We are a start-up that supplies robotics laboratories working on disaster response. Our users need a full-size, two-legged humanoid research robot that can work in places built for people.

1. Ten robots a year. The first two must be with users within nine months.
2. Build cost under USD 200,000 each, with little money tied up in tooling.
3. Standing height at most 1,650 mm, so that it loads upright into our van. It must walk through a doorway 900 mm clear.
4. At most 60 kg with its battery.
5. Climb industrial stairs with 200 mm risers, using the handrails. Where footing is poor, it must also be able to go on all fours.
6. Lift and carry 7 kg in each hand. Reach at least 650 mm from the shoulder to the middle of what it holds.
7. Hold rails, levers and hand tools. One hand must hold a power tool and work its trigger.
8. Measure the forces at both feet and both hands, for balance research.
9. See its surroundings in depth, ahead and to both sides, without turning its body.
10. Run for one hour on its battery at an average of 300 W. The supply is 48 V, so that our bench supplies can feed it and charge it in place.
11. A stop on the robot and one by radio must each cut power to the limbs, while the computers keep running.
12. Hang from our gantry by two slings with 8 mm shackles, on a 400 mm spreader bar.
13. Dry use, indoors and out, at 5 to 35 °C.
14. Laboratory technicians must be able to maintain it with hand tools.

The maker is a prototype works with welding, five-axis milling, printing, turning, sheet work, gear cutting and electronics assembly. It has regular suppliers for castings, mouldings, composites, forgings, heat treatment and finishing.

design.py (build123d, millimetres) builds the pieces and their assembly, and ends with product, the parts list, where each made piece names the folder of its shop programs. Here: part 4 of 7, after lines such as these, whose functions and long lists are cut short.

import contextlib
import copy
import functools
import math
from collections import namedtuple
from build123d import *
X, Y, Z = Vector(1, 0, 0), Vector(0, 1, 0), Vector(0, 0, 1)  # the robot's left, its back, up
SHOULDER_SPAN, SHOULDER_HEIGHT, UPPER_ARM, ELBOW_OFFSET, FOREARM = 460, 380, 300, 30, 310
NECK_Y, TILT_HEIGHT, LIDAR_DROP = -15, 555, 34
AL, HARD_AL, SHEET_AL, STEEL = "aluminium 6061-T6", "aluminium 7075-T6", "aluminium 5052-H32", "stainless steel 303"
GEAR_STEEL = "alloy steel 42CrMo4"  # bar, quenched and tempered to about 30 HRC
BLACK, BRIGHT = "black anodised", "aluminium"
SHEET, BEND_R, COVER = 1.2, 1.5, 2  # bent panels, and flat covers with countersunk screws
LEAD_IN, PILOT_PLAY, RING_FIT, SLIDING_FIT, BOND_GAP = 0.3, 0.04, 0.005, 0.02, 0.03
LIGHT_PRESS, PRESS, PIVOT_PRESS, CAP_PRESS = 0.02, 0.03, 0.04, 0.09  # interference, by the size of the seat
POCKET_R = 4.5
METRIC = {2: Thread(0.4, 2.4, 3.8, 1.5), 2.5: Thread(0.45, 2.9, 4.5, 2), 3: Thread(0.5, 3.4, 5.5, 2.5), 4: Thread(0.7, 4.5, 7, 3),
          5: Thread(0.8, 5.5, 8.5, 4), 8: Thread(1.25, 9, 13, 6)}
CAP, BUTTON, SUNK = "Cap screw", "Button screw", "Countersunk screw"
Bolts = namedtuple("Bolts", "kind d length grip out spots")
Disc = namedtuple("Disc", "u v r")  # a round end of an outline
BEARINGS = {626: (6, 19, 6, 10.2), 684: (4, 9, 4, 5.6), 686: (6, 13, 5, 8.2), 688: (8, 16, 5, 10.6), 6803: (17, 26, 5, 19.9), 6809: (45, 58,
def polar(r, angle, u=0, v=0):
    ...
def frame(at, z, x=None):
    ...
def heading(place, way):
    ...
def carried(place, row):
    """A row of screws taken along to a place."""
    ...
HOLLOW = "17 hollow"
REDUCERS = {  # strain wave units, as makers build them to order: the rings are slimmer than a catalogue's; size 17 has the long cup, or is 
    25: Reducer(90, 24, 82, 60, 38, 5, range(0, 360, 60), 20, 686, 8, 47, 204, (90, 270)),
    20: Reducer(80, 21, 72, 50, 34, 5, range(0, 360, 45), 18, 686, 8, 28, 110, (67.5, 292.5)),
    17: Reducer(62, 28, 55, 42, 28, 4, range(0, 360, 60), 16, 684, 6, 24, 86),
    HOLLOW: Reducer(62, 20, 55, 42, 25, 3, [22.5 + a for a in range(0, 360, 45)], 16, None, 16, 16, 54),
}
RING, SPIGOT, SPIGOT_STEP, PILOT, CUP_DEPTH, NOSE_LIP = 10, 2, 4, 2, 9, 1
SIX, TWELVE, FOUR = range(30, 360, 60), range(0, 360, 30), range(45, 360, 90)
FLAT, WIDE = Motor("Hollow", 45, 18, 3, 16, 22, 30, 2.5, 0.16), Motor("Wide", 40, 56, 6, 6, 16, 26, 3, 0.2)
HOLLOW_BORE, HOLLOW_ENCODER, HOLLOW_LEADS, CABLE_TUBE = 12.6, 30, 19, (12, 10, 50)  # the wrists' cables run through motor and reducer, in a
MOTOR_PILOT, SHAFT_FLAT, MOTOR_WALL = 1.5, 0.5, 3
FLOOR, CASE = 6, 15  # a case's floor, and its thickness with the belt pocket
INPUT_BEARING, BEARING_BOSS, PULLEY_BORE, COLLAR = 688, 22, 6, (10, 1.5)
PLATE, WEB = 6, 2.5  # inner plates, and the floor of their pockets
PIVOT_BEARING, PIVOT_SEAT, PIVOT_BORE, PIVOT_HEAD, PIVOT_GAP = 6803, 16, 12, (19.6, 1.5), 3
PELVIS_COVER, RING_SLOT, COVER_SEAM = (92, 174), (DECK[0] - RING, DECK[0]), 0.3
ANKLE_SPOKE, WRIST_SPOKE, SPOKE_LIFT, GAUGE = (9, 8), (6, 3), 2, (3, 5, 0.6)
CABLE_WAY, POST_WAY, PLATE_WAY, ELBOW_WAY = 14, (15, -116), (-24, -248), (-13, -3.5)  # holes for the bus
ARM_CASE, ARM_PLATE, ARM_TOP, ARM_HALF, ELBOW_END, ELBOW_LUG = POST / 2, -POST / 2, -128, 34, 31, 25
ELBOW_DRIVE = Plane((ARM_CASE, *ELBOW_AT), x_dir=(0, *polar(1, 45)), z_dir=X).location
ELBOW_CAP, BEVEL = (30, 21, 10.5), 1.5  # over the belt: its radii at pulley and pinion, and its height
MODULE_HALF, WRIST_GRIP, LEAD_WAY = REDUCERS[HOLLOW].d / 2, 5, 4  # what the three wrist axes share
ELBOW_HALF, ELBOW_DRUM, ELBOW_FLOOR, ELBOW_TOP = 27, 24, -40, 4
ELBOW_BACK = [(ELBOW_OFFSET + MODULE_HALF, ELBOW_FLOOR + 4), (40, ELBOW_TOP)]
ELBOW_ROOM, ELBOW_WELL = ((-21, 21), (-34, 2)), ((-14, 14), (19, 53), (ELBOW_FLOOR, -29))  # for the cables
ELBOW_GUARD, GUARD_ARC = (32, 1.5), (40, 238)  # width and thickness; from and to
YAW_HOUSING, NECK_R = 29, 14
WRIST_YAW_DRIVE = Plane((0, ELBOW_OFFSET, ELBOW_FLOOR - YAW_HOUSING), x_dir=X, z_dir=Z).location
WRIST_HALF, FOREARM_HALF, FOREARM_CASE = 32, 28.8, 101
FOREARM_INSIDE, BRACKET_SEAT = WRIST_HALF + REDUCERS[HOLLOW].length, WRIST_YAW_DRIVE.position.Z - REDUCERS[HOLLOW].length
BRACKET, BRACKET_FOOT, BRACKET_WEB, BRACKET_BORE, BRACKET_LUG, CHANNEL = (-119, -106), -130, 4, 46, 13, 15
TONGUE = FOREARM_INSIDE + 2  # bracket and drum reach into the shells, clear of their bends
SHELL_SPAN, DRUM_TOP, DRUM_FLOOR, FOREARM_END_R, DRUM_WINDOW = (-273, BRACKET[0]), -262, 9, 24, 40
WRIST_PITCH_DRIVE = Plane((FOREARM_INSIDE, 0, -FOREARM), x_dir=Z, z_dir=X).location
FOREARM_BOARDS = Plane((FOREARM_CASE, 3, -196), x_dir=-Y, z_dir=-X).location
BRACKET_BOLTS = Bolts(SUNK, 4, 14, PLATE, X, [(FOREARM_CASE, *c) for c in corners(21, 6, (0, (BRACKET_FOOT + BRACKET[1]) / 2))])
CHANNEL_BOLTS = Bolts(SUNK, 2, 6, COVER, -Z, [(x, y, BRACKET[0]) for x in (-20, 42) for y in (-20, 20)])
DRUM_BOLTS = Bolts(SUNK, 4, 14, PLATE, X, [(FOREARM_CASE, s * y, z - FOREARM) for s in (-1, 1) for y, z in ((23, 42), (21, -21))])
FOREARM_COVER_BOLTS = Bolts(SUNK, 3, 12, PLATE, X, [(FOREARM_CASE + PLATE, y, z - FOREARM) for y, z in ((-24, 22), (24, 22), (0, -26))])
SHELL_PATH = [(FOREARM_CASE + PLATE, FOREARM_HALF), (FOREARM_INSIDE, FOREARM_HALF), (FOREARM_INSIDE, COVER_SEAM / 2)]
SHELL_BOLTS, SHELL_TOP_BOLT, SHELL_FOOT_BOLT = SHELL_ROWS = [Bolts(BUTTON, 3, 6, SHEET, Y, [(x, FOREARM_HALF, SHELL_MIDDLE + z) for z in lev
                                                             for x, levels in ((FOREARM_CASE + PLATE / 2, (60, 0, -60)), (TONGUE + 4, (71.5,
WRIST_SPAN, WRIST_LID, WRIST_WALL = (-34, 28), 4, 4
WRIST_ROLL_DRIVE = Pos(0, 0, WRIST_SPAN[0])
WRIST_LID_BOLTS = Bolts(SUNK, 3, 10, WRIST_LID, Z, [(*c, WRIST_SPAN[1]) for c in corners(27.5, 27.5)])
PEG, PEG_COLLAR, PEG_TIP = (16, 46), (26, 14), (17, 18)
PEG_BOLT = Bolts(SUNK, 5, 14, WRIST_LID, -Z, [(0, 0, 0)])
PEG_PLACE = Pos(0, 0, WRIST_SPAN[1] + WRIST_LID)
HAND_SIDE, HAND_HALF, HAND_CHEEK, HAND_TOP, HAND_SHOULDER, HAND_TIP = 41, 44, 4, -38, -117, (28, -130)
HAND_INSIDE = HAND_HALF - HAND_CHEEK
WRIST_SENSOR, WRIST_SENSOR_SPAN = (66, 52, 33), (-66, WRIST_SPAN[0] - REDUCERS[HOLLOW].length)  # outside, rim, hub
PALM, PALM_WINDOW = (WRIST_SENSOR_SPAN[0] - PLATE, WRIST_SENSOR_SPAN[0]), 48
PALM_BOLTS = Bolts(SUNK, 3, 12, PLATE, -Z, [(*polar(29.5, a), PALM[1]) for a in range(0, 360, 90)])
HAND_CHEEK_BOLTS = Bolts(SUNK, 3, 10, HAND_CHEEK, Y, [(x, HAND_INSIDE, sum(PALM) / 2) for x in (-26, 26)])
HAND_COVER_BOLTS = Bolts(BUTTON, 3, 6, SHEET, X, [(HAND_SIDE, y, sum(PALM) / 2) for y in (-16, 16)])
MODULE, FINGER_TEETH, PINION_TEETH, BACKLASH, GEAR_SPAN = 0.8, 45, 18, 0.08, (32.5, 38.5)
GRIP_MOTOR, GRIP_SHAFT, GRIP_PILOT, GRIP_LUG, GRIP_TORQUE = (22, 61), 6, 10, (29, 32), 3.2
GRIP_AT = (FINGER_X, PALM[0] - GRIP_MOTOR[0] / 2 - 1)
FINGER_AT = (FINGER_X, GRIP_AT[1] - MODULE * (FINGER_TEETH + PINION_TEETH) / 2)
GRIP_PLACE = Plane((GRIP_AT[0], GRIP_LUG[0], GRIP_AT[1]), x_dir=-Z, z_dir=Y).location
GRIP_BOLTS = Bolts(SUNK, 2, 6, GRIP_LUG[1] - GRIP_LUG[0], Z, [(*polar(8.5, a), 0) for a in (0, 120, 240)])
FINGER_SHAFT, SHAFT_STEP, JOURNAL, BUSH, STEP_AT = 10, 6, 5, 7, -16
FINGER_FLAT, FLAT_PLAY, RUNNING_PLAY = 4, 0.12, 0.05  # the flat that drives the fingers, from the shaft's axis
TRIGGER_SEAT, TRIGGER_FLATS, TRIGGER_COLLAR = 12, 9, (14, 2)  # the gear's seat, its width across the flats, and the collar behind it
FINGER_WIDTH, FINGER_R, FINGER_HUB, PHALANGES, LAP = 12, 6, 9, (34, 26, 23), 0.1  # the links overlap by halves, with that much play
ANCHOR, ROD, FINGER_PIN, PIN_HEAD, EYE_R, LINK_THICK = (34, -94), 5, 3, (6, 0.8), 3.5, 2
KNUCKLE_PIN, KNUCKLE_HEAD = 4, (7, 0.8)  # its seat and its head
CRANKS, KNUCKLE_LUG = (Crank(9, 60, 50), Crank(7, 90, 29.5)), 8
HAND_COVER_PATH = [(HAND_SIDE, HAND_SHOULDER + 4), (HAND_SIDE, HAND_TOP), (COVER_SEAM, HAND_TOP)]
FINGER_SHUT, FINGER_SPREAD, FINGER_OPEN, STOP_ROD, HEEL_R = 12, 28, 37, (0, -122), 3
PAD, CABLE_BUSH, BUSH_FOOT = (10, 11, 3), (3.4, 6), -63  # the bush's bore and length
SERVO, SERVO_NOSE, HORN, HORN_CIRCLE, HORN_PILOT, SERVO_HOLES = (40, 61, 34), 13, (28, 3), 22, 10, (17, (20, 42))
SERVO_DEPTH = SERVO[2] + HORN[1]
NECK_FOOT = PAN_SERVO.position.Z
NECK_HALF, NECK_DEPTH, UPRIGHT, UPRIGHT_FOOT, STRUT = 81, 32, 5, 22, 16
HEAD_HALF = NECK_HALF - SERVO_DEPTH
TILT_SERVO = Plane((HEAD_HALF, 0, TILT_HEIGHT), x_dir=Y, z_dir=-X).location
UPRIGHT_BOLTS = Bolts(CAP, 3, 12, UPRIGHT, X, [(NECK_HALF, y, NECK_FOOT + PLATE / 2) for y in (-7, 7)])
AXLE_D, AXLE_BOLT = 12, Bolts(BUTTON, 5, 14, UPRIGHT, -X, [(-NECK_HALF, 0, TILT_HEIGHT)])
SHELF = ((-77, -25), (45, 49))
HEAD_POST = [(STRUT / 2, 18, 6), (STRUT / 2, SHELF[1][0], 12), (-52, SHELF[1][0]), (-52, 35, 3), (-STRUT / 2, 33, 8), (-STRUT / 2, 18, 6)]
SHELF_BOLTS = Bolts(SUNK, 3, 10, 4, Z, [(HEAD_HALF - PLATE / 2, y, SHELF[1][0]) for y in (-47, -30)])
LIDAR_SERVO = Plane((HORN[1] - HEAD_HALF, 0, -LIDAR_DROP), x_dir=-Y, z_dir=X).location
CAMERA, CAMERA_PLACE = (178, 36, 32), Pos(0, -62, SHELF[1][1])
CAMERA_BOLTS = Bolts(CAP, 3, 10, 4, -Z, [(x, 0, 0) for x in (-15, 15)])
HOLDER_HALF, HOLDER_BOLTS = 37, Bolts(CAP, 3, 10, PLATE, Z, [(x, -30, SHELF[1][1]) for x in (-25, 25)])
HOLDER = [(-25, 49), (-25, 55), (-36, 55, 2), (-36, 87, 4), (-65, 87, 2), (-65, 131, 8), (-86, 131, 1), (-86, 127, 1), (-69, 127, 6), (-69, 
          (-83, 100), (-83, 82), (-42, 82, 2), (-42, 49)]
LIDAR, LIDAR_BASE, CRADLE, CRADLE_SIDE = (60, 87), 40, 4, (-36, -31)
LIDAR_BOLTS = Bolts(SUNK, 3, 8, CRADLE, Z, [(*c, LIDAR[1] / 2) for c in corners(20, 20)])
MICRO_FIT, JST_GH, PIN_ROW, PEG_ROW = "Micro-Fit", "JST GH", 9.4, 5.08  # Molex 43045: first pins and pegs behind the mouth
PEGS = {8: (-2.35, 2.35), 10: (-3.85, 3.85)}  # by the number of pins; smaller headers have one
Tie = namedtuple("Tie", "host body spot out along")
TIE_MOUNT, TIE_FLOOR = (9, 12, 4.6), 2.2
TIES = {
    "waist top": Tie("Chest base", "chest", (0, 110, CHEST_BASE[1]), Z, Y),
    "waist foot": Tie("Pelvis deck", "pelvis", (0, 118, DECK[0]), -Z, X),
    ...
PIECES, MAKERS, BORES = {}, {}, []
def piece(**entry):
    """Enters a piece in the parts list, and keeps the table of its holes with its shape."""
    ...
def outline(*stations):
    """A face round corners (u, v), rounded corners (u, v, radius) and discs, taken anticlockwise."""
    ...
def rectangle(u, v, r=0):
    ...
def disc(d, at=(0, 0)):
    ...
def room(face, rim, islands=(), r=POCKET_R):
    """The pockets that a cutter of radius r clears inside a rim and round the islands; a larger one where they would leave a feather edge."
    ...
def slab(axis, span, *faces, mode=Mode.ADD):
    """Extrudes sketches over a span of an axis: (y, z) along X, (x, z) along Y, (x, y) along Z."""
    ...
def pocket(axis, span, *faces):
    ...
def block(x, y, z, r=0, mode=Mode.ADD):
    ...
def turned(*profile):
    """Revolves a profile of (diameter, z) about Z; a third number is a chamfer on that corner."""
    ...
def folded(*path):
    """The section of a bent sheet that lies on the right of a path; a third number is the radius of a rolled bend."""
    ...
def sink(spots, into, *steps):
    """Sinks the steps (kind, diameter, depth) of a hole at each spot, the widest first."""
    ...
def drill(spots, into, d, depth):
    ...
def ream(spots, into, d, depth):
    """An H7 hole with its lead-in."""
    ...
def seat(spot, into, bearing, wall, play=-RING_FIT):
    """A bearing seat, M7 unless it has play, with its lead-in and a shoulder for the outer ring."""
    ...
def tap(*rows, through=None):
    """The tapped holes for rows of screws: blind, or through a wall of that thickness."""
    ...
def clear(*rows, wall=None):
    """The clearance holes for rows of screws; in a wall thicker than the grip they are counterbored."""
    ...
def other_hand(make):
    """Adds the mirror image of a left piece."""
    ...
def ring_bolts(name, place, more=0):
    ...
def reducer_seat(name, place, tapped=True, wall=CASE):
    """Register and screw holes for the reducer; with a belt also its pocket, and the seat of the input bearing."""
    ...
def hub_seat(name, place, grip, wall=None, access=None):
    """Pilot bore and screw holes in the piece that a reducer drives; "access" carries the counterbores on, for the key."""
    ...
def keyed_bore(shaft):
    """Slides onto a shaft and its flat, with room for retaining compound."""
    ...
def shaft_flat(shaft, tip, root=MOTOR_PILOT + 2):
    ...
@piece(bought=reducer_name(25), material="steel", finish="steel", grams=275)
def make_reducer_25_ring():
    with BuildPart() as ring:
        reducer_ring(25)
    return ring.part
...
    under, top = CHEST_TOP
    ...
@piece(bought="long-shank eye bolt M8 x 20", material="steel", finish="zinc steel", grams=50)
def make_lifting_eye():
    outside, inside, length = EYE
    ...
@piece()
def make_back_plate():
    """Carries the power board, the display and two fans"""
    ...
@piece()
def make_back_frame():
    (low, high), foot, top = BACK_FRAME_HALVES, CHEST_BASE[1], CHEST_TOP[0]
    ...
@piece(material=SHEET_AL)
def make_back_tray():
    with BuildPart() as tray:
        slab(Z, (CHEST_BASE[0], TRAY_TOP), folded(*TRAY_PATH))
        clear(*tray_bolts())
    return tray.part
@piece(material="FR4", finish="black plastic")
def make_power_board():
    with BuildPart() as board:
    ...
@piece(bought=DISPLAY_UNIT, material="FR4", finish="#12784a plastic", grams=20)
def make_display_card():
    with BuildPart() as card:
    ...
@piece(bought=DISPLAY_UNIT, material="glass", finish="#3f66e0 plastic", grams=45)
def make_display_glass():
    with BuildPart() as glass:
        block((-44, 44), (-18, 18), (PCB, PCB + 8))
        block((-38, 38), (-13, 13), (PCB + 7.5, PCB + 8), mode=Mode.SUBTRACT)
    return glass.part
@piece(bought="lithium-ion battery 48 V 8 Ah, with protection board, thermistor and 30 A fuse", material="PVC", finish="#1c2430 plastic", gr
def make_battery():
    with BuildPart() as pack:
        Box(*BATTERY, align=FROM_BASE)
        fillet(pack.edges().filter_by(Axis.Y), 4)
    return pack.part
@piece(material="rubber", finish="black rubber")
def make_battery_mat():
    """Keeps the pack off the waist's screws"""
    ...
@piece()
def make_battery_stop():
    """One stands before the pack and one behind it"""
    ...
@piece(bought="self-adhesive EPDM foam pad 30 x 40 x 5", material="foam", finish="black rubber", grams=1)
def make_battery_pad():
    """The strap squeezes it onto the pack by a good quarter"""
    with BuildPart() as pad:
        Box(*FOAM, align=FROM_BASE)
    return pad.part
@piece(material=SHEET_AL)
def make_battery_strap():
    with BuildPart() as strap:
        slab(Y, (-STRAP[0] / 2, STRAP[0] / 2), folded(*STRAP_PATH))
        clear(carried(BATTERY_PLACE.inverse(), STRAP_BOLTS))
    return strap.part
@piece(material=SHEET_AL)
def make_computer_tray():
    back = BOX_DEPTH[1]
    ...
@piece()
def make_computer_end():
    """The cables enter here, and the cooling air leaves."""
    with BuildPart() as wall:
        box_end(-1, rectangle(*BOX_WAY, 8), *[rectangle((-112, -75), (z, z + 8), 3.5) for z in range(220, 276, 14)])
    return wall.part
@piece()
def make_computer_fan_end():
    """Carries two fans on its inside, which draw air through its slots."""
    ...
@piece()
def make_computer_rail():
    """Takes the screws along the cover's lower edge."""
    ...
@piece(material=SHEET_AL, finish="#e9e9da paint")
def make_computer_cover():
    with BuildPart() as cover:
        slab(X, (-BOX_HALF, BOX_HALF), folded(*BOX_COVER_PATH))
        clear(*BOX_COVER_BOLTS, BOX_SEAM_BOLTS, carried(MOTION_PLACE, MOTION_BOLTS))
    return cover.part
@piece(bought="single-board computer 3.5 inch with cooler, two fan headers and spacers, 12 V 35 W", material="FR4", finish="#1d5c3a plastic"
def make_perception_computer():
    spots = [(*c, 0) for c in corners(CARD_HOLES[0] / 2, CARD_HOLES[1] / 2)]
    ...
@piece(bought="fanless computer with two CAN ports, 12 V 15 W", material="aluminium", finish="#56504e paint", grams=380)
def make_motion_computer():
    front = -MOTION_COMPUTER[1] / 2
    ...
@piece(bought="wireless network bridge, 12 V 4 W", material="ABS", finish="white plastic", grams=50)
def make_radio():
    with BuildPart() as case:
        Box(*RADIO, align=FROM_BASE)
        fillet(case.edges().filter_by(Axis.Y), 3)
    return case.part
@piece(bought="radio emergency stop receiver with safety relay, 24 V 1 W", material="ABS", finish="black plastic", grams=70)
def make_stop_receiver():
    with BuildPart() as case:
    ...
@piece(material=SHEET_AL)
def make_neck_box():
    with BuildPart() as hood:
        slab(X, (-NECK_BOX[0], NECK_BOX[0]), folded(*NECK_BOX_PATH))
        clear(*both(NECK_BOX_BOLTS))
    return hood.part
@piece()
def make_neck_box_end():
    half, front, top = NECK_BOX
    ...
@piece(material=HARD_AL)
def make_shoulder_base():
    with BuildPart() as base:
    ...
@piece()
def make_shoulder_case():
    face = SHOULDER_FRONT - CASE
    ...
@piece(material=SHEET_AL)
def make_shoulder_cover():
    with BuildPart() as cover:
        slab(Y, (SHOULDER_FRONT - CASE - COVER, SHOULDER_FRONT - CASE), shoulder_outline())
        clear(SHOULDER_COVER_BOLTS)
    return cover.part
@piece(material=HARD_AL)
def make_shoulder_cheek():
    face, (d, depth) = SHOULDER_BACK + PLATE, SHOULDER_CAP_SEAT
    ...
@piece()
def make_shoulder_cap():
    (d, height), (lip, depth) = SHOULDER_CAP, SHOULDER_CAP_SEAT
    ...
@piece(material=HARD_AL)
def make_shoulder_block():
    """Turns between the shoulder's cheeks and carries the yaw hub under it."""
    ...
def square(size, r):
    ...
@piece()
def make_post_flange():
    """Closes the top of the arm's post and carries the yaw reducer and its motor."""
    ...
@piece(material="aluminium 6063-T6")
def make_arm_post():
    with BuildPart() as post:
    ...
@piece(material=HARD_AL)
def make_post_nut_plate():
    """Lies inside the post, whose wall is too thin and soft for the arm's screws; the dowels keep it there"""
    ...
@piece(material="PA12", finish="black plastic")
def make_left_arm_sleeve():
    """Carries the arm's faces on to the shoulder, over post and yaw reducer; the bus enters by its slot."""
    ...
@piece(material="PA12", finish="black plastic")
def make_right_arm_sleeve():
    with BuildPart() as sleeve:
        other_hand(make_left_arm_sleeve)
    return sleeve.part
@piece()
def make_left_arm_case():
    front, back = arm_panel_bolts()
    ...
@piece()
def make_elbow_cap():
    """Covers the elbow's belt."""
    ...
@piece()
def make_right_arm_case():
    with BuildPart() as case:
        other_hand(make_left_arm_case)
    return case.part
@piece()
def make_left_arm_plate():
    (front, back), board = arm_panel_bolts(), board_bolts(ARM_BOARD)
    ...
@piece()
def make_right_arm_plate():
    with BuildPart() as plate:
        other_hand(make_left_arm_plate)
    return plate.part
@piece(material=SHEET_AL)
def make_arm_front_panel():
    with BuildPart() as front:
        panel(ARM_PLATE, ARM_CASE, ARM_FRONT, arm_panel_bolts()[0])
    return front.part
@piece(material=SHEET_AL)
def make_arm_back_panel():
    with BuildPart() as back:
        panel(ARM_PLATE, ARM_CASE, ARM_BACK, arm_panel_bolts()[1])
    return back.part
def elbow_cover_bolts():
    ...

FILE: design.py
@piece()
def make_left_elbow_housing():
    """The bus comes in through the pivot pin, and goes on through the wrist's yaw motor."""
    hub, drive = ARM_CASE - REDUCERS[17].length, Pos(0, ELBOW_OFFSET, UPPER_ARM) * ELBOW_DRIVE
    front, back, throat, ring = ELBOW_OFFSET - MODULE_HALF, ELBOW_BACK[0][0], ELBOW_DRUM + 3, REDUCERS[17].d + 3
    with BuildPart() as housing:
        slab(X, (-ELBOW_HALF, ELBOW_HALF), outline((front, ELBOW_FLOOR), (back, ELBOW_FLOOR), *ELBOW_BACK, (throat, ELBOW_TOP, 6.5), Disc(0, 0, ELBOW_DRUM), (front, -throat, 6.5)))
        pocket(X, (hub, ELBOW_HALF), disc(ring))
        pocket(Y, (ring / 2 + WEB, back), rectangle(*ELBOW_ROOM, 6.5))
        pocket(Y, (ELBOW_DRUM, back), rectangle((ELBOW_ROOM[0][0], 0), ELBOW_ROOM[1], 6.5))
        block(*ELBOW_WELL, 6.5, Mode.SUBTRACT)
        drill([(ELBOW_WAY[0], ELBOW_DRUM, ELBOW_WAY[1])], -Y, CABLE_TUBE[1], ELBOW_DRUM)
        hub_seat("elbow", drive, PLATE, access=hub + ELBOW_HALF)
        ream([(-ELBOW_HALF, 0, 0)], X, PIVOT_SEAT, hub + ELBOW_HALF)
        tap(ring_bolts("wrist yaw", WRIST_YAW_DRIVE * Pos(0, 0, YAW_HOUSING)), *elbow_cover_bolts())
        tie_holes("Elbow housing")
    return housing.part


@piece(material="PA12", finish="white plastic")
def make_elbow_guard():
    """Lies round the elbow's drum, and covers the reducer's hub beside it."""
    (width, thick), (start, end) = ELBOW_GUARD, GUARD_ARC
    with BuildPart() as guard:
        with BuildSketch(Plane.XY.rotated((start, 0, 0))):
            with Locations((0, ELBOW_DRUM + thick / 2)):
                Rectangle(width, thick)
        revolve(axis=Axis.X, revolution_arc=end - start)
    return guard.part


@piece(material=SHEET_AL)
def make_elbow_cover():
    with BuildPart() as cover:
        panel(*ELBOW_ROOM[0], ELBOW_BACK, elbow_cover_bolts())
    return cover.part


@piece()
def make_right_elbow_housing():
    with BuildPart() as housing:
        other_hand(make_left_elbow_housing)
    return housing.part


@piece()
def make_wrist_yaw_housing():
    """Holds the yaw motor between the elbow housing and the reducer; the switch's leads come up beside it."""
    bay, r = MODULE_HALF - 10, FLAT.d / 2 + 1
    with BuildPart() as housing:
        slab(Z, (0, YAW_HOUSING), square(2 * MODULE_HALF, NECK_R))
        pocket(Z, (FLOOR, YAW_HOUSING), outline(Disc(-bay, 0, 7), Disc(0, 0, r), Disc(bay, 0, 7), Disc(0, 0, r)))
        reducer_seat("wrist yaw", Location(), tapped=False)
        drill(ring_bolts("wrist yaw", Location()).spots, Z, METRIC[3].clearance, YAW_HOUSING)
        drill([(-MODULE_HALF, 0, FLOOR + LEAD_WAY)], X, LEAD_WAY, 4)
    return housing.part


def shell_taps(row):
    """For one row of screws of both shells."""
    tap(row, carried(HALF_TURN, both(row)[1]))


def bracket_outline(end):
    return outline((-FOREARM_HALF, -FOREARM_HALF, NECK_R), (end, -FOREARM_HALF), (end, FOREARM_HALF), (-FOREARM_HALF, FOREARM_HALF, NECK_R))


@piece()
def make_forearm_bracket():
    """Sets the forearm outboard, so that the hand can swing past it; the cables run through its neck and along its channel."""
    (under, top), rim = BRACKET, BRACKET_SEAT + WRIST_GRIP
    with BuildPart() as bracket:
        slab(Z, BRACKET, bracket_outline(FOREARM_CASE))
        slab(Z, (top, rim), square(2 * FOREARM_HALF, NECK_R))
        block((TONGUE, FOREARM_CASE), (-FOREARM_HALF, FOREARM_HALF), (BRACKET_FOOT, under))
        pocket(Z, (BRACKET_SEAT, rim), disc(BRACKET_BORE))
        pocket(Z, (under, BRACKET_SEAT - WRIST_GRIP), disc(BRACKET_BORE))
        block((0, FOREARM_CASE - BRACKET_LUG), (-CHANNEL / 2, CHANNEL / 2), (BRACKET_FOOT, top - BRACKET_WEB), mode=Mode.SUBTRACT)
        block((TONGUE + 8, FOREARM_CASE - BRACKET_LUG), (3 - FOREARM_HALF, FOREARM_HALF - 3), (BRACKET_FOOT, top - BRACKET_WEB), 6.5, Mode.SUBTRACT)
        hub_seat("wrist yaw", Pos(0, -ELBOW_OFFSET, 0) * WRIST_YAW_DRIVE, WRIST_GRIP)
        tap(BRACKET_BOLTS, CHANNEL_BOLTS)
        shell_taps(SHELL_TOP_BOLT)
        tie_holes("Forearm bracket", BRACKET_WEB)
    return bracket.part


@piece(material=SHEET_AL)
def make_channel_cover():
    with BuildPart() as cover:
        slab(Z, (BRACKET[0] - COVER, BRACKET[0]), bracket_outline(FOREARM_INSIDE - SHEET - COVER_SEAM))
        clear(CHANNEL_BOLTS)
    return cover.part


def forearm_outline(top, *r):
    """It swells round the wrist's reducer."""
    half = [(WRIST_HALF, -FOREARM - WRIST_HALF, FOREARM_END_R), (WRIST_HALF, SHELL_SPAN[0] - 18, 20), (FOREARM_HALF, SHELL_SPAN[0] - 3, 20), (FOREARM_HALF, top, *r)]
    return outline(*half, *[(-y, *rest) for y, *rest in half[::-1]])


@piece()
def make_left_forearm_case():
    """With bracket, drum and both shells it makes a closed box."""
    span = (FOREARM_CASE, FOREARM_CASE + PLATE)
    with BuildPart() as case:
        slab(X, span, forearm_outline(BRACKET[1]))
        pocket(X, span, disc(DRUM_WINDOW, (0, -FOREARM)))
        clear(BRACKET_BOLTS, DRUM_BOLTS)
        tap(board_bolts(FOREARM_BOARDS), FOREARM_COVER_BOLTS, through=PLATE)
        shell_taps(SHELL_BOLTS)
        tie_holes("Forearm case", PLATE)
    return case.part


@piece()
def make_right_forearm_case():
    with BuildPart() as case:
        other_hand(make_left_forearm_case)
    return case.part


@piece()
def make_forearm_cover():
    """Shuts the window through which the hand's wires are threaded, and gives their bend room."""
    face, shape = FOREARM_CASE + PLATE, forearm_outline(DRUM_TOP, 8)
    with BuildPart() as cover:
        slab(X, (face, face + PLATE), shape)
        chamfer(cover.edges().group_by(Axis.X)[-1], BEVEL)
        pocket(X, (face, face + PLATE - BEVEL), *room(shape, 3, round_each(9, [FOREARM_COVER_BOLTS])))
        clear(FOREARM_COVER_BOLTS)
    return cover.part


@piece()
def make_wrist_drum():
    """Carries the wrist's pitch reducer on the inner side of the forearm, and houses its motor."""
    with BuildPart() as drum:
        slab(X, (FOREARM_INSIDE, FOREARM_CASE), forearm_outline(DRUM_TOP))
        pocket(X, (FOREARM_INSIDE, TONGUE), rectangle((-WRIST_HALF, WRIST_HALF), (SHELL_SPAN[0] - COVER_SEAM, DRUM_TOP)))
        pocket(X, (FOREARM_INSIDE + DRUM_FLOOR, FOREARM_CASE), *room(forearm_outline(BRACKET[1]), 3, round_each(9, [DRUM_BOLTS]), 6.5))
        pocket(X, (FOREARM_INSIDE + FLOOR, FOREARM_CASE), disc(FLAT.d + 2, (0, -FOREARM)))
        reducer_seat("wrist pitch", WRIST_PITCH_DRIVE)
        drill([(FOREARM_INSIDE, 0, MODULE_HALF + LEAD_WAY / 2 - FOREARM)], X, LEAD_WAY, DRUM_FLOOR)
        tap(DRUM_BOLTS)
        shell_taps(SHELL_FOOT_BOLT)
    return drum.part


@piece(material=SHEET_AL)
def make_forearm_shell():
    with BuildPart() as shell:
        slab(Z, SHELL_SPAN, folded(*SHELL_PATH))
        clear(*SHELL_ROWS)
    return shell.part


# ---------------------------------------------------------------- Wrist

@piece()
def make_wrist_block():
    """Houses the roll motor; above it the hand's wires turn from the pitch axis into the roll axis."""
    (under, top), inside = WRIST_SPAN, WRIST_HALF - WRIST_WALL
    with BuildPart() as box:
        slab(Z, WRIST_SPAN, square(2 * WRIST_HALF, 3))
        pocket(Z, (under + 2 * FLOOR, top), rectangle((-inside, WRIST_HALF - WRIST_GRIP), (-inside, inside), 9))
        pocket(Z, (under + FLOOR, top), disc(FLAT.d + 2))
        hub_seat("wrist pitch", Pos(0, 0, FOREARM) * WRIST_PITCH_DRIVE, WRIST_GRIP)
        reducer_seat("wrist roll", WRIST_ROLL_DRIVE)
        drill([(-WRIST_HALF, 0, under + 2 * FLOOR + LEAD_WAY)], X, LEAD_WAY, WRIST_WALL)
        tap(WRIST_LID_BOLTS)
        tie_holes("Wrist block", WRIST_WALL)
    return box.part


@piece()
def make_wrist_lid():
    with BuildPart() as lid:
        slab(Z, (WRIST_SPAN[1], WRIST_SPAN[1] + WRIST_LID), square(2 * WRIST_HALF, 3))
        clear(WRIST_LID_BOLTS, carried(PEG_PLACE, PEG_BOLT))
    return lid.part


@piece()
def make_peg():
    """The robot walks on these when it goes on all fours."""
    (d, length), (collar, height) = PEG, PEG_COLLAR
    with BuildPart() as peg:
        turned((0, 0), (collar, 0, 0.5), (collar, height - 5), (d, height), (d, length), (10, length), (10, length + 10, 0.5), (0, length + 10))
        tap(PEG_BOLT)
    return peg.part


@piece(bought="rubber ferrule 17 x 18 for a 10 mm rod", material="rubber", finish="#b9b060 rubber", grams=3)
def make_peg_tip():
    d, length = PEG_TIP
    with BuildPart() as tip:
        revolve(Plane.XZ * outline((5, 0), (d / 2, 0), (d / 2, length, 7), (0, length), (0, 10), (5, 10)), Axis.Z)
    return tip.part


# ---------------------------------------------------------------- Hand

HALF_TURN = Rot(0, 0, 180)


@piece(material=HARD_AL, finish=BRIGHT)
def make_wrist_sensor():
    under, top = WRIST_SENSOR_SPAN
    with BuildPart() as sensor:
        spoked_sensor(*WRIST_SENSOR, WRIST_SENSOR_SPAN, WRIST_SPOKE, 2.5)
        hub_seat("wrist roll", WRIST_ROLL_DRIVE, WRIST_GRIP, top - under - SPOKE_LIFT)
        tap(PALM_BOLTS, through=top - under - 1)
    return sensor.part


@piece(bought="strain gauge amplifier with CAN port and a through hole, 12 V 1 W", material="PC", finish="black plastic", grams=7)
def make_wrist_amplifier():
    with BuildPart() as amplifier:
        add(make_gauge_amplifier())
        Hole(CABLE_TUBE[1] / 2)
    return amplifier.part


@piece(bought="slit rubber cable insert 16 x 6, for 3 to 4 mm", material="rubber", finish="black rubber", grams=1.3)
def make_cable_bush():
    """Grips the hand's wires in the sensor's hub, so that their twist ends there."""
    (bore, length), d = CABLE_BUSH, REDUCERS[HOLLOW].pilot
    with BuildPart() as bush:
        turned((bore, 0, 0.5), (d, 0, 0.5), (d, length, 0.5), (bore, length, 0.5))
    return bush.part


@piece()
def make_palm():
    """With a lug for each gearmotor."""
    r = GRIP_MOTOR[0] / 2 + 1
    with BuildPart() as palm:
        block((-HAND_SIDE, HAND_SIDE), (-HAND_INSIDE, HAND_INSIDE), PALM)
        for s, turn in ((1, Location()), (-1, HALF_TURN)):
            x, place = s * GRIP_AT[0], turn * GRIP_PLACE
            slab(Y, [s * y for y in GRIP_LUG], rectangle((x - r, x + r), (GRIP_AT[1] - r, PALM[0])))
            ream([place.position], heading(place, Z), GRIP_PILOT, GRIP_BOLTS.grip)
            clear(carried(place, GRIP_BOLTS))
            tap(carried(turn, HAND_CHEEK_BOLTS), carried(turn, HAND_COVER_BOLTS))
        pocket(Z, PALM, disc(PALM_WINDOW))
        clear(PALM_BOLTS)
    return palm.part


@piece()
def make_hand_cheek():
    half = [(*HAND_TIP, 10), (HAND_SIDE, HAND_SHOULDER, 10), (HAND_SIDE, HAND_TOP, 2)]
    with BuildPart() as cheek:
        slab(Y, (HAND_INSIDE, HAND_HALF), outline(*half, *[(-x, z, r) for x, z, r in half[::-1]]))
        for (x, z), d in ((FINGER_AT, BUSH), (ANCHOR, ROD)):
            ream([(s * x, HAND_HALF, z) for s in (-1, 1)], -Y, d, HAND_CHEEK)
        ream([(STOP_ROD[0], HAND_HALF, STOP_ROD[1])], -Y, ROD, HAND_CHEEK)
        pocket(Y, (HAND_INSIDE, HAND_HALF - BEVEL), rectangle((4 - HAND_SIDE, HAND_SIDE - 4), (PALM[1] + 2, HAND_TOP - 4), POCKET_R))
        clear(HAND_CHEEK_BOLTS)
    return cheek.part


@piece(material=SHEET_AL)
def make_hand_cover():
    with BuildPart() as cover:
        slab(Y, (-HAND_HALF, HAND_HALF), folded(*HAND_COVER_PATH))
        pocket(Z, (HAND_TOP, HAND_TOP + SHEET), disc(REDUCERS[HOLLOW].d + 10))
        clear(HAND_COVER_BOLTS)
    return cover.part


GRIP_GEARMOTOR = f"coreless DC motor 22 x 20 mm with built-in encoder, 48 V 6 W, and high-torque gear head 22 x 41 mm, 850:1, {GRIP_TORQUE} N m"


@piece(bought=GRIP_GEARMOTOR, material="steel", finish="blackened steel", grams=110)
def make_grip_motor():
    d, length = GRIP_MOTOR
    with BuildPart() as case:
        turned((GRIP_SHAFT + 0.06, MOTOR_PILOT), (GRIP_PILOT - PILOT_PLAY, MOTOR_PILOT, LEAD_IN), (GRIP_PILOT - PILOT_PLAY, 0), (d, 0), (d, -length, 1), (0, -length), (0, -8), (GRIP_SHAFT + 0.06, -8))
        sink(GRIP_BOLTS.spots, -Z, ("tap", GRIP_BOLTS.d, 5))
    return case.part


@piece(bought=GRIP_GEARMOTOR, material="steel", finish="steel", grams=2)
def make_grip_motor_shaft():
    tip = GEAR_SPAN[1] - GRIP_LUG[0]
    with BuildPart() as shaft:
        turned((0, -7.9), (GRIP_SHAFT, -7.9), (GRIP_SHAFT, tip, LEAD_IN), (0, tip))
        shaft_flat(GRIP_SHAFT, tip)
    return shaft.part


def spur_gear(teeth):
    """Involute teeth of 20 degrees, the first on +X."""
    pitch, pressure = MODULE * teeth / 2, math.radians(20)
    base, tip, root = pitch * math.cos(pressure), pitch + MODULE, pitch - 1.25 * MODULE
    involute = lambda angle: math.tan(angle) - angle
    flank = lambda r: math.degrees((math.pi * MODULE / 2 - BACKLASH) / 2 / pitch + involute(pressure) - involute(math.acos(min(base / r, 1))))
    radii = (max(base, root), pitch, tip)
    with BuildSketch() as wheel:
        with BuildLine():
            for k in range(teeth):
                middle, step = 360 * k / teeth, 360 / teeth
                for s in (-1, 1):
                    ThreePointArc(*[polar(r, middle + s * flank(r)) for r in radii])
                    if base > root:
                        Line(*[polar(r, middle + s * flank(r)) for r in (root, base)])
                CenterArc((0, 0), tip, middle - flank(tip), 2 * flank(tip))
                CenterArc((0, 0), root, middle + flank(root), step - 2 * flank(root))
        make_face()
    slab(Z, GEAR_SPAN, wheel.face())


@piece(material=GEAR_STEEL, finish="steel")
def make_finger_gear():
    with BuildPart() as gear:
        spur_gear(FINGER_TEETH)
        sink([(0, 0, GEAR_SPAN[0])], Z, ("ream", FINGER_SHAFT, GEAR_SPAN[1] - GEAR_SPAN[0]))
    return gear.part


def trigger_bore():
    """Slides onto the sleeve's two flats, with room for retaining compound."""
    half = (TRIGGER_FLATS + FLAT_PLAY) / 2
    return (disc(TRIGGER_SEAT + BOND_GAP) & rectangle((-half, half), (-TRIGGER_SEAT, TRIGGER_SEAT))).faces()[0]


@piece(material=GEAR_STEEL, finish="steel")
def make_trigger_gear():
    with BuildPart() as gear:
        spur_gear(FINGER_TEETH)
        pocket(Z, GEAR_SPAN, trigger_bore())
    return gear.part


@piece(material=GEAR_STEEL, finish="steel")
def make_finger_pinion():
    with BuildPart() as gear:
        spur_gear(PINION_TEETH)
        pocket(Z, GEAR_SPAN, keyed_bore(GRIP_SHAFT))
    return gear.part


def finger_flat(start):
    """What is cut from shaft and sleeve, from the end that the fingers slide over."""
    return (FINGER_FLAT, FINGER_SHAFT), (-FINGER_SHAFT / 2, FINGER_SHAFT / 2), (start - 1, GEAR_SPAN[0] - TRIGGER_COLLAR[1])


def finger_bore():
    return (disc(FINGER_SHAFT) & rectangle((-FINGER_SHAFT, FINGER_FLAT + RUNNING_PLAY), (-FINGER_SHAFT, FINGER_SHAFT))).faces()[0]


@piece(material=GEAR_STEEL, finish="blackened steel")
def make_finger_shaft():
    """Carries two fingers, or, turned end for end, the thumb."""
    journal, step, shaft, seat_d, shoulder = JOURNAL - PILOT_PLAY, SHAFT_STEP - PILOT_PLAY, FINGER_SHAFT - PILOT_PLAY, FINGER_SHAFT + PRESS, HAND_INSIDE - 1.1
    with BuildPart() as axle:
        turned((0, -HAND_HALF), (journal, -HAND_HALF, 0.5), (journal, -shoulder), (step, -shoulder), (step, STEP_AT), (shaft, STEP_AT, LEAD_IN), (shaft, GEAR_SPAN[0] - 0.5),
               (seat_d, GEAR_SPAN[0]), (seat_d, shoulder, LEAD_IN), (journal, shoulder), (journal, HAND_HALF, LEAD_IN), (0, HAND_HALF))
        block(*finger_flat(STEP_AT), mode=Mode.SUBTRACT)
    return axle.part


@piece(material="phosphor bronze", finish="bronze")
def make_trigger_sleeve():
    """Lets the trigger finger and its gear turn on the thumb's shaft; two flats take the gear's torque."""
    near, far, bore, shaft = 0.1 - STEP_AT, HAND_INSIDE - 1.1, SHAFT_STEP + RUNNING_PLAY, FINGER_SHAFT - PILOT_PLAY
    (collar, width), shoulder = TRIGGER_COLLAR, GEAR_SPAN[0]
    with BuildPart() as sleeve:
        turned((bore, near), (shaft, near, LEAD_IN), (shaft, shoulder - width), (collar, shoulder - width), (collar, shoulder), (TRIGGER_SEAT, shoulder), (TRIGGER_SEAT, far, LEAD_IN), (bore, far))
        pocket(Z, (shoulder, far), *[rectangle((-collar, collar), (s * TRIGGER_FLATS / 2, s * collar)) for s in (-1, 1)])
        block(*finger_flat(near), mode=Mode.SUBTRACT)
    return sleeve.part


@piece(material="phosphor bronze", finish="bronze")
def make_finger_bush():
    with BuildPart() as bush:
        turned((JOURNAL, HAND_INSIDE - 1, 0.2), (BUSH + 2, HAND_INSIDE - 1), (BUSH + 2, HAND_INSIDE), (BUSH + PRESS, HAND_INSIDE), (BUSH + PRESS, HAND_HALF, LEAD_IN), (JOURNAL, HAND_HALF))
    return bush.part


# A finger's three links hang along -Y from their knuckles, with the palm's side toward -X. Each face that carries a pad runs between two discs.
SET_SCREW = Bolts(CAP, 3, 5, 0, X, [(FINGER_HUB, 0, 0)])
KNUCKLE, CRANK_EYES = Disc(0, 0, FINGER_R), [Disc(*polar(crank.r, 270 - crank.angle), EYE_R) for crank in CRANKS]
PAD_FACES = [(Disc(0, 0, FINGER_HUB), Disc(0, -PHALANGES[0], FINGER_R)), (CRANK_EYES[0], Disc(0, -PHALANGES[1], FINGER_R)), (CRANK_EYES[1], Disc(-2, 4 - PHALANGES[2], 4))]
PAD_SEATS = (15, 7, 14)  # along each of these faces


def on_pad_face(k, distance):
    a, b = PAD_FACES[k]
    span = Vector(b[:2]) - Vector(a[:2])
    way = span.normalized().rotate(Axis.Z, math.degrees(math.asin((a.r - b.r) / span.length)))
    return frame(Vector(a[:2]) + way.cross(Z) * a.r + way * distance, way.cross(Z), way)


def knuckle_eye(length, out):
    """The end of a link that turns on a pin; the pin's head is sunk."""
    sink([Y * -length + out * FINGER_WIDTH / 2], -out, ("counterbore", KNUCKLE_HEAD[0] + 0.5, KNUCKLE_HEAD[1] + 0.3), ("ream", KNUCKLE_PIN + 1, FINGER_WIDTH / 2))


@piece(material=HARD_AL)
def make_finger():
    """The shaft's flat drives it, and a set screw keeps its place. Wide open, its heel meets the stop rod before the link's dead point."""
    half, length, rod = FINGER_WIDTH / 2, PHALANGES[0], Vector(STOP_ROD) - Vector(FINGER_AT)
    heel = rod.rotate(Axis.Z, -FINGER_OPEN - 2 * math.degrees(math.asin((ROD / 2 + HEEL_R) / 2 / rod.length)))
    (hub, end), throat = PAD_FACES[0], on_pad_face(0, -3).position
    with BuildPart() as finger:
        slab(Z, (-half, half), outline(hub, Disc(heel.X, heel.Y, HEEL_R), (throat.X, throat.Y, 3), end, Disc(KNUCKLE_LUG, -length, EYE_R), (FINGER_R, 12 - length, 10)))
        pocket(Z, (-LAP, half), disc(2 * (CRANKS[0].r + EYE_R + 0.5), (0, -length)))
        pocket(Z, (-half, half), finger_bore())
        drill([(0, 0, half)], -Z, 2 * FINGER_FLAT, FINGER_WIDTH)  # starts the broach
        knuckle_eye(length, -Z)
        ream([(KNUCKLE_LUG, -length, -half)], Z, FINGER_PIN, half)
        tap(SET_SCREW, through=FINGER_HUB - FINGER_FLAT)
    return finger.part


@piece(material=HARD_AL)
def make_finger_middle():
    half, length = FINGER_WIDTH / 2, PHALANGES[1]
    with BuildPart() as middle:
        slab(Z, (-half, half), outline(KNUCKLE, *PAD_FACES[1]))
        pocket(Z, (-half, 0), *[rectangle((-length, length), span) for span in ((-FINGER_R - 0.5, length), (-2 * length, FINGER_R + 2.5 - length))])
        ream([(0, 0, 0)], Z, KNUCKLE_PIN, half)
        ream([(*CRANK_EYES[0][:2], half)], -Z, FINGER_PIN, half)
        knuckle_eye(length, Z)
    return middle.part

@piece(material=HARD_AL)
def make_fingertip():
    half, length = FINGER_WIDTH / 2, PHALANGES[2]
    with BuildPart() as tip:
        slab(Z, (-half, half), outline(KNUCKLE, *PAD_FACES[2]))
        pocket(Z, (-LAP, half), rectangle((-length, length), (-FINGER_R - 0.5, length)))
        ream([(0, 0, -LAP)], -Z, KNUCKLE_PIN, half)
        ream([(*CRANK_EYES[1][:2], -half)], Z, FINGER_PIN, half)
    return tip.part


@piece(material="rubber", finish="black rubber")
def make_finger_pad():
    with BuildPart() as pad:
        with BuildSketch():
            RectangleRounded(*PAD[:2], 1.5)
        extrude(amount=PAD[2])
    return pad.part


def finger_link(length, eye):
    with BuildSketch() as strap:
        with Locations((length / 2, 0)):
            SlotCenterToCenter(length, round(eye) + 3)
    extrude(strap.sketch, LINK_THICK)
    sink([(0, 0, LINK_THICK)], -Z, ("ream", eye, LINK_THICK))
    sink([(length, 0, LINK_THICK)], -Z, ("ream", FINGER_PIN + 1, LINK_THICK))


@piece(material="phosphor bronze", finish="bronze")
def make_finger_link():
    with BuildPart() as link:
        finger_link(CRANKS[0].link, ROD + RUNNING_PLAY)
    return link.part


@piece(material="phosphor bronze", finish="bronze")
def make_fingertip_link():
    with BuildPart() as link:
        finger_link(CRANKS[1].link, FINGER_PIN + 1)
    return link.part


def shoulder_pin(d, head_size, running):
    """Pressed into one of a finger's links up to its shoulder; what turns on it stays free."""
    end, shank, seated, (head, height) = d + LIGHT_PRESS, d + 1 - PILOT_PLAY, FINGER_WIDTH / 2 - 0.5, head_size
    turned((0, -seated), (end, -seated, LEAD_IN), (end, 0), (shank, 0), (shank, running), (head, running), (head, running + height), (0, running + height))


@piece(material=GEAR_STEEL, finish="blackened steel")
def make_knuckle_pin():
    with BuildPart() as pin:
        shoulder_pin(KNUCKLE_PIN, KNUCKLE_HEAD, FINGER_WIDTH / 2 - KNUCKLE_HEAD[1] - LAP)
    return pin.part


@piece(material=STEEL, finish="stainless steel")
def make_link_pin():
    with BuildPart() as pin:
        shoulder_pin(FINGER_PIN, PIN_HEAD, LINK_THICK + 0.3)
    return pin.part


@piece(bought="hardened and ground stainless shaft 5 e7 x 88, X46Cr13, 52 HRC", material="stainless steel 420", finish="stainless steel", grams=13.5)
def make_anchor_rod():
    """Slides through the cheeks and is held by retaining compound; two anchor the links, and a third stops the fingers."""
    with BuildPart() as rod:
        turned((0, -HAND_HALF), (ROD - 0.024, -HAND_HALF, LEAD_IN), (ROD - 0.024, HAND_HALF, LEAD_IN), (0, HAND_HALF))
    return rod.part


@piece(bought="ISO4026 M3x5")
def make_set_screw():
    with BuildPart() as screw:
        turned((0, -SET_SCREW.length), (SET_SCREW.d, -SET_SCREW.length, 0.36), (SET_SCREW.d, 0), (0, 0))
        with BuildSketch():
            RegularPolygon(0.75, 6, major_radius=False)
        extrude(amount=-1.5, mode=Mode.SUBTRACT)
    return screw.part


# ---------------------------------------------------------------- Head

def servo_bolts(place, grip, front=False):
    spots = [(s * SERVO_HOLES[0], y, -HORN[1] if front else -SERVO_DEPTH) for s in (-1, 1) for y in SERVO_HOLES[1]]
    return carried(place, Bolts(CAP, 2.5, 8 if front else 10, grip, Z if front else -Z, spots))


def horn_bolts(place):
    return carried(place, Bolts(CAP, 2.5, 8, 3.5, Z, [(*polar(HORN_CIRCLE / 2, a), 0) for a in FOUR]))


def horn_seat(place, wall):
    ream([place.position], heading(place, Z), HORN_PILOT, wall)
    clear(horn_bolts(place), wall=wall)


BUS_SERVO = "bus servo actuator, RS-485, 12 V, 6 N m"


@piece(bought=BUS_SERVO, material="PA6-GF30", finish="black plastic", grams=125)
def make_servo_case():
    width, length, _ = SERVO
    with BuildPart() as case:
        block((-width / 2, width / 2), (-SERVO_NOSE, length - SERVO_NOSE), (-SERVO_DEPTH, -HORN[1]), 4)
        pocket(Z, (-7.1, -HORN[1]), disc(25.2))
        for front in (False, True):
            row = servo_bolts(Location(), 0, front)
            sink(row.spots, -row.out, ("tap", row.d, 7))
    return case.part


@piece(bought=BUS_SERVO, material="aluminium", finish=BLACK, grams=10)
def make_servo_horn():
    d, height = HORN
    with BuildPart() as horn:
        turned((0, -7), (25, -7), (25, 0.2 - height), (d, 0.2 - height), (d, 0), (HORN_PILOT - PILOT_PLAY, 0), (HORN_PILOT - PILOT_PLAY, PILOT, LEAD_IN), (0, PILOT))
        sink(horn_bolts(Location()).spots, -Z, ("tap", 2.5, 6))
    return horn.part


@piece()
def make_neck_bar():
    end, hub = [(NECK_HALF, s * UPRIGHT_FOOT / 2) for s in (-1, 1)], Disc(0, 0, NECK_DEPTH / 2)
    with BuildPart() as bar:
        slab(Z, (NECK_FOOT, NECK_FOOT + PLATE), outline(*end, hub, *[(-x, -y) for x, y in end], hub))
        horn_seat(Pos(0, 0, NECK_FOOT), PLATE)
        tap(*both(UPRIGHT_BOLTS))
        tie_holes("Neck bar", PLATE)
    return bar.part


def upright(*head):
    half = UPRIGHT_FOOT / 2
    slab(X, (NECK_HALF, NECK_HALF + UPRIGHT), outline((-half, NECK_FOOT - 1, 2), (half, NECK_FOOT - 1, 2), *head))
    clear(UPRIGHT_BOLTS)


@piece()
def make_servo_upright():
    half, (near, far) = SERVO[0] / 2, SERVO_HOLES[1]
    side = [(STRUT / 2, TILT_HEIGHT - far - 14, 6), (half, TILT_HEIGHT - far - 3, 3), (half, TILT_HEIGHT - near + 4, 3)]
    with BuildPart() as strut:
        upright(*side, *[(-y, z, r) for y, z, r in side[::-1]])
        clear(servo_bolts(TILT_SERVO, UPRIGHT))
    return strut.part


@piece()
def make_axle_upright():
    """Drawn on the left, and turned round to the right."""
    with BuildPart() as strut:
        upright(Disc(0, TILT_HEIGHT, AXLE_D / 2 + 1))
        clear(both(AXLE_BOLT)[1])
        tie_holes("Axle upright", UPRIGHT, HALF_TURN)
    return strut.part


@piece()
def make_tilt_axle():
    journal, width = BEARINGS[INPUT_BEARING][0] + RING_FIT, BEARINGS[INPUT_BEARING][2]
    with BuildPart() as axle:
        turned((0, 0), (AXLE_D, 0, LEAD_IN), (AXLE_D, SERVO_DEPTH - 1), (COLLAR[0], SERVO_DEPTH), (journal, SERVO_DEPTH), (journal, SERVO_DEPTH + width, LEAD_IN), (0, SERVO_DEPTH + width))
        tap(AXLE_BOLT._replace(out=-Z, spots=[(0, 0, 0)]))
    return axle.part


@piece()
def make_driven_head_post():
    with BuildPart() as post:
        slab(X, (HEAD_HALF - PLATE, HEAD_HALF), outline(*HEAD_POST, Disc(0, 0, HORN[0] / 2 + 1)))
        horn_seat(Pos(0, 0, -TILT_HEIGHT) * TILT_SERVO, PLATE)
        tap(SHELF_BOLTS)
    return post.part


@piece()
def make_bearing_head_post():
    """Turns on the axle and carries the lidar's servo."""
    side = [(SERVO_HOLES[0] + 4, -LIDAR_DROP - SERVO_HOLES[1][1] - 4, 3), (SERVO_HOLES[0] + 4, 10 - LIDAR_DROP, 10)]
    with BuildPart() as post:
        slab(X, (-HEAD_HALF, PLATE - HEAD_HALF), outline(*HEAD_POST, *[(-y, z, r) for y, z, r in side[::-1]], *side))
        pocket(X, (-HEAD_HALF, PLATE - HEAD_HALF), rectangle((-12, 12), (-75, -54), POCKET_R))
        pocket(X, (-HEAD_HALF, PLATE - HEAD_HALF), disc(HORN[0] + 2, (0, -LIDAR_DROP)))
        seat((-HEAD_HALF, 0, 0), X, INPUT_BEARING, PLATE)
        clear(servo_bolts(LIDAR_SERVO, 3, True), wall=PLATE)
        tap(both(SHELF_BOLTS)[1])
        tie_holes("Bearing head post", PLATE)
    return post.part


@piece(finish=BRIGHT)
def make_camera_shelf():
    with BuildPart() as shelf:
        block((-HEAD_HALF - 2, HEAD_HALF + 2), *SHELF, 3)
        clear(*both(SHELF_BOLTS), carried(CAMERA_PLACE, CAMERA_BOLTS))
        tap(HOLDER_BOLTS, through=SHELF_BOLTS.grip)
    return shelf.part


@piece(bought="depth camera, USB, 5 V 2.5 W", material="ABS", finish="black plastic", grams=170)
def make_depth_camera():
    width, depth, height = CAMERA
    with BuildPart() as camera:
        slab(Y, (-depth / 2, depth / 2), rectangle((-width / 2, width / 2), (0, height), 10))
        fillet(camera.faces().filter_by(Axis.Y).edges(), 3)
        pocket(Y, (-depth / 2, 2 - depth / 2), *[disc(d, (x, height / 2)) for x, d in ((-38, 16), (0, 11), (38, 14))])
        sink(CAMERA_BOLTS.spots, Z, ("tap", 3, 7))
    return camera.part


@piece(material="PA12", finish="#f1efd2 plastic")
def make_camera_holder():
    """The pale cradle for a stereo camera, empty."""
    with BuildPart() as holder:
        slab(X, (-HOLDER_HALF, HOLDER_HALF), outline(*HOLDER))
        for s in (-1, 1):
            block((s * (HOLDER_HALF - 10), s * HOLDER_HALF), (-83, -80.5), (71, 83))
        block((4 - HOLDER_HALF, HOLDER_HALF - 4), (-80, -64), (87, 100), mode=Mode.SUBTRACT)
        clear(HOLDER_BOLTS)
    return holder.part


@piece()
def make_lidar_cradle():
    half, top, horn = LIDAR[0] / 2, LIDAR[1] / 2, Pos(0, 0, LIDAR_DROP) * LIDAR_SERVO
    with BuildPart() as cradle:
        slab(X, CRADLE_SIDE, outline((half, top + CRADLE), (-half, top + CRADLE), (-half, top - 4, 4), Disc(0, 0, 16), (half, top - 4, 4)))
        slab(X, (horn.position.X, CRADLE_SIDE[0]), disc(HORN[0] + 1))
        block((CRADLE_SIDE[1], half), (-half, half), (top, top + CRADLE))
        horn_seat(horn, CRADLE_SIDE[1] - horn.position.X)
        clear(LIDAR_BOLTS)
    return cradle.part


@piece(bought="scanning lidar, 30 m, 270 degrees, 12 V 8 W", material="PC", finish="#8d8a84 plastic", grams=230)
def make_lidar():
    width, height = LIDAR
    neck = height / 2 - LIDAR_BASE
    with BuildPart() as lidar:
        slab(Z, (neck, height / 2), square(width, 4))
        turned((0, neck), (width - 4, neck), (width - 4, neck - 12), (width - 10, neck - 12), (width - 16, 8 - height / 2), (width - 14, 8 - height / 2), (width - 14, -height / 2, 2), (0, -height / 2))
        sink(LIDAR_BOLTS.spots, -Z, ("tap", 3, 6))
    return lidar.part


# ---------------------------------------------------------------- Wiring

def peg_holes(sockets):
    """For the pegs of the Micro-Fit headers."""
    for family, nets, at, facing in sockets.values():
        if family == MICRO_FIT:
            with Locations(*[polar(aside, facing + 90, *polar(-PEG_ROW, facing, *at)) for aside in PEGS.get(len(nets), (0,))]):
                Hole(1.5)


def tie_bolt(tie):
    return Bolts(SUNK, 3, 6, TIE_FLOOR, tie.out, [Vector(tie.spot)])


def tie_holes(host, through=None, turn=Location()):
    tap(*[carried(turn, tie_bolt(tie)) for tie in TIES.values() if tie.host == host], through=through)


def tie_islands(host, axis=X):
    return round_each(TIE_MOUNT[1], [tie_bolt(tie) for tie in TIES.values() if tie.host == host], axis)


@piece(bought="cable tie mount, saddle type, for an M3 screw", material="PA6", finish="black plastic", grams=0.4)
def make_tie_mount():
    length, width, height = TIE_MOUNT
    with BuildPart() as mount:
        block((-length / 2, length / 2), (-width / 2, width / 2), (0, height), 1.5)
        pocket(Y, (-width, width), rectangle((-1.5, 1.5), (TIE_FLOOR, TIE_FLOOR + 1.2)))
        pocket(Z, (TIE_FLOOR, height), disc(7))
        clear(tie_bolt(Tie("", "", (0, 0, 0), Z, X)))
    return mount.part


# ---------------------------------------------------------------- Putting together

PLACES, BODIES, LINKS, HOME = {}, {}, {}, {}
JOINS, JOINTS, STOPS, COUPLES, LOOPS, DRIVES, TOOLS = [], [], [], [], [], [], []
BENCH = [[]]  # the steps of the order, and above them those of the groups being built

@functools.cache
def centre(name):
    return Vector([round(c, 2) for c in MAKERS[name]().bounding_box().center()])
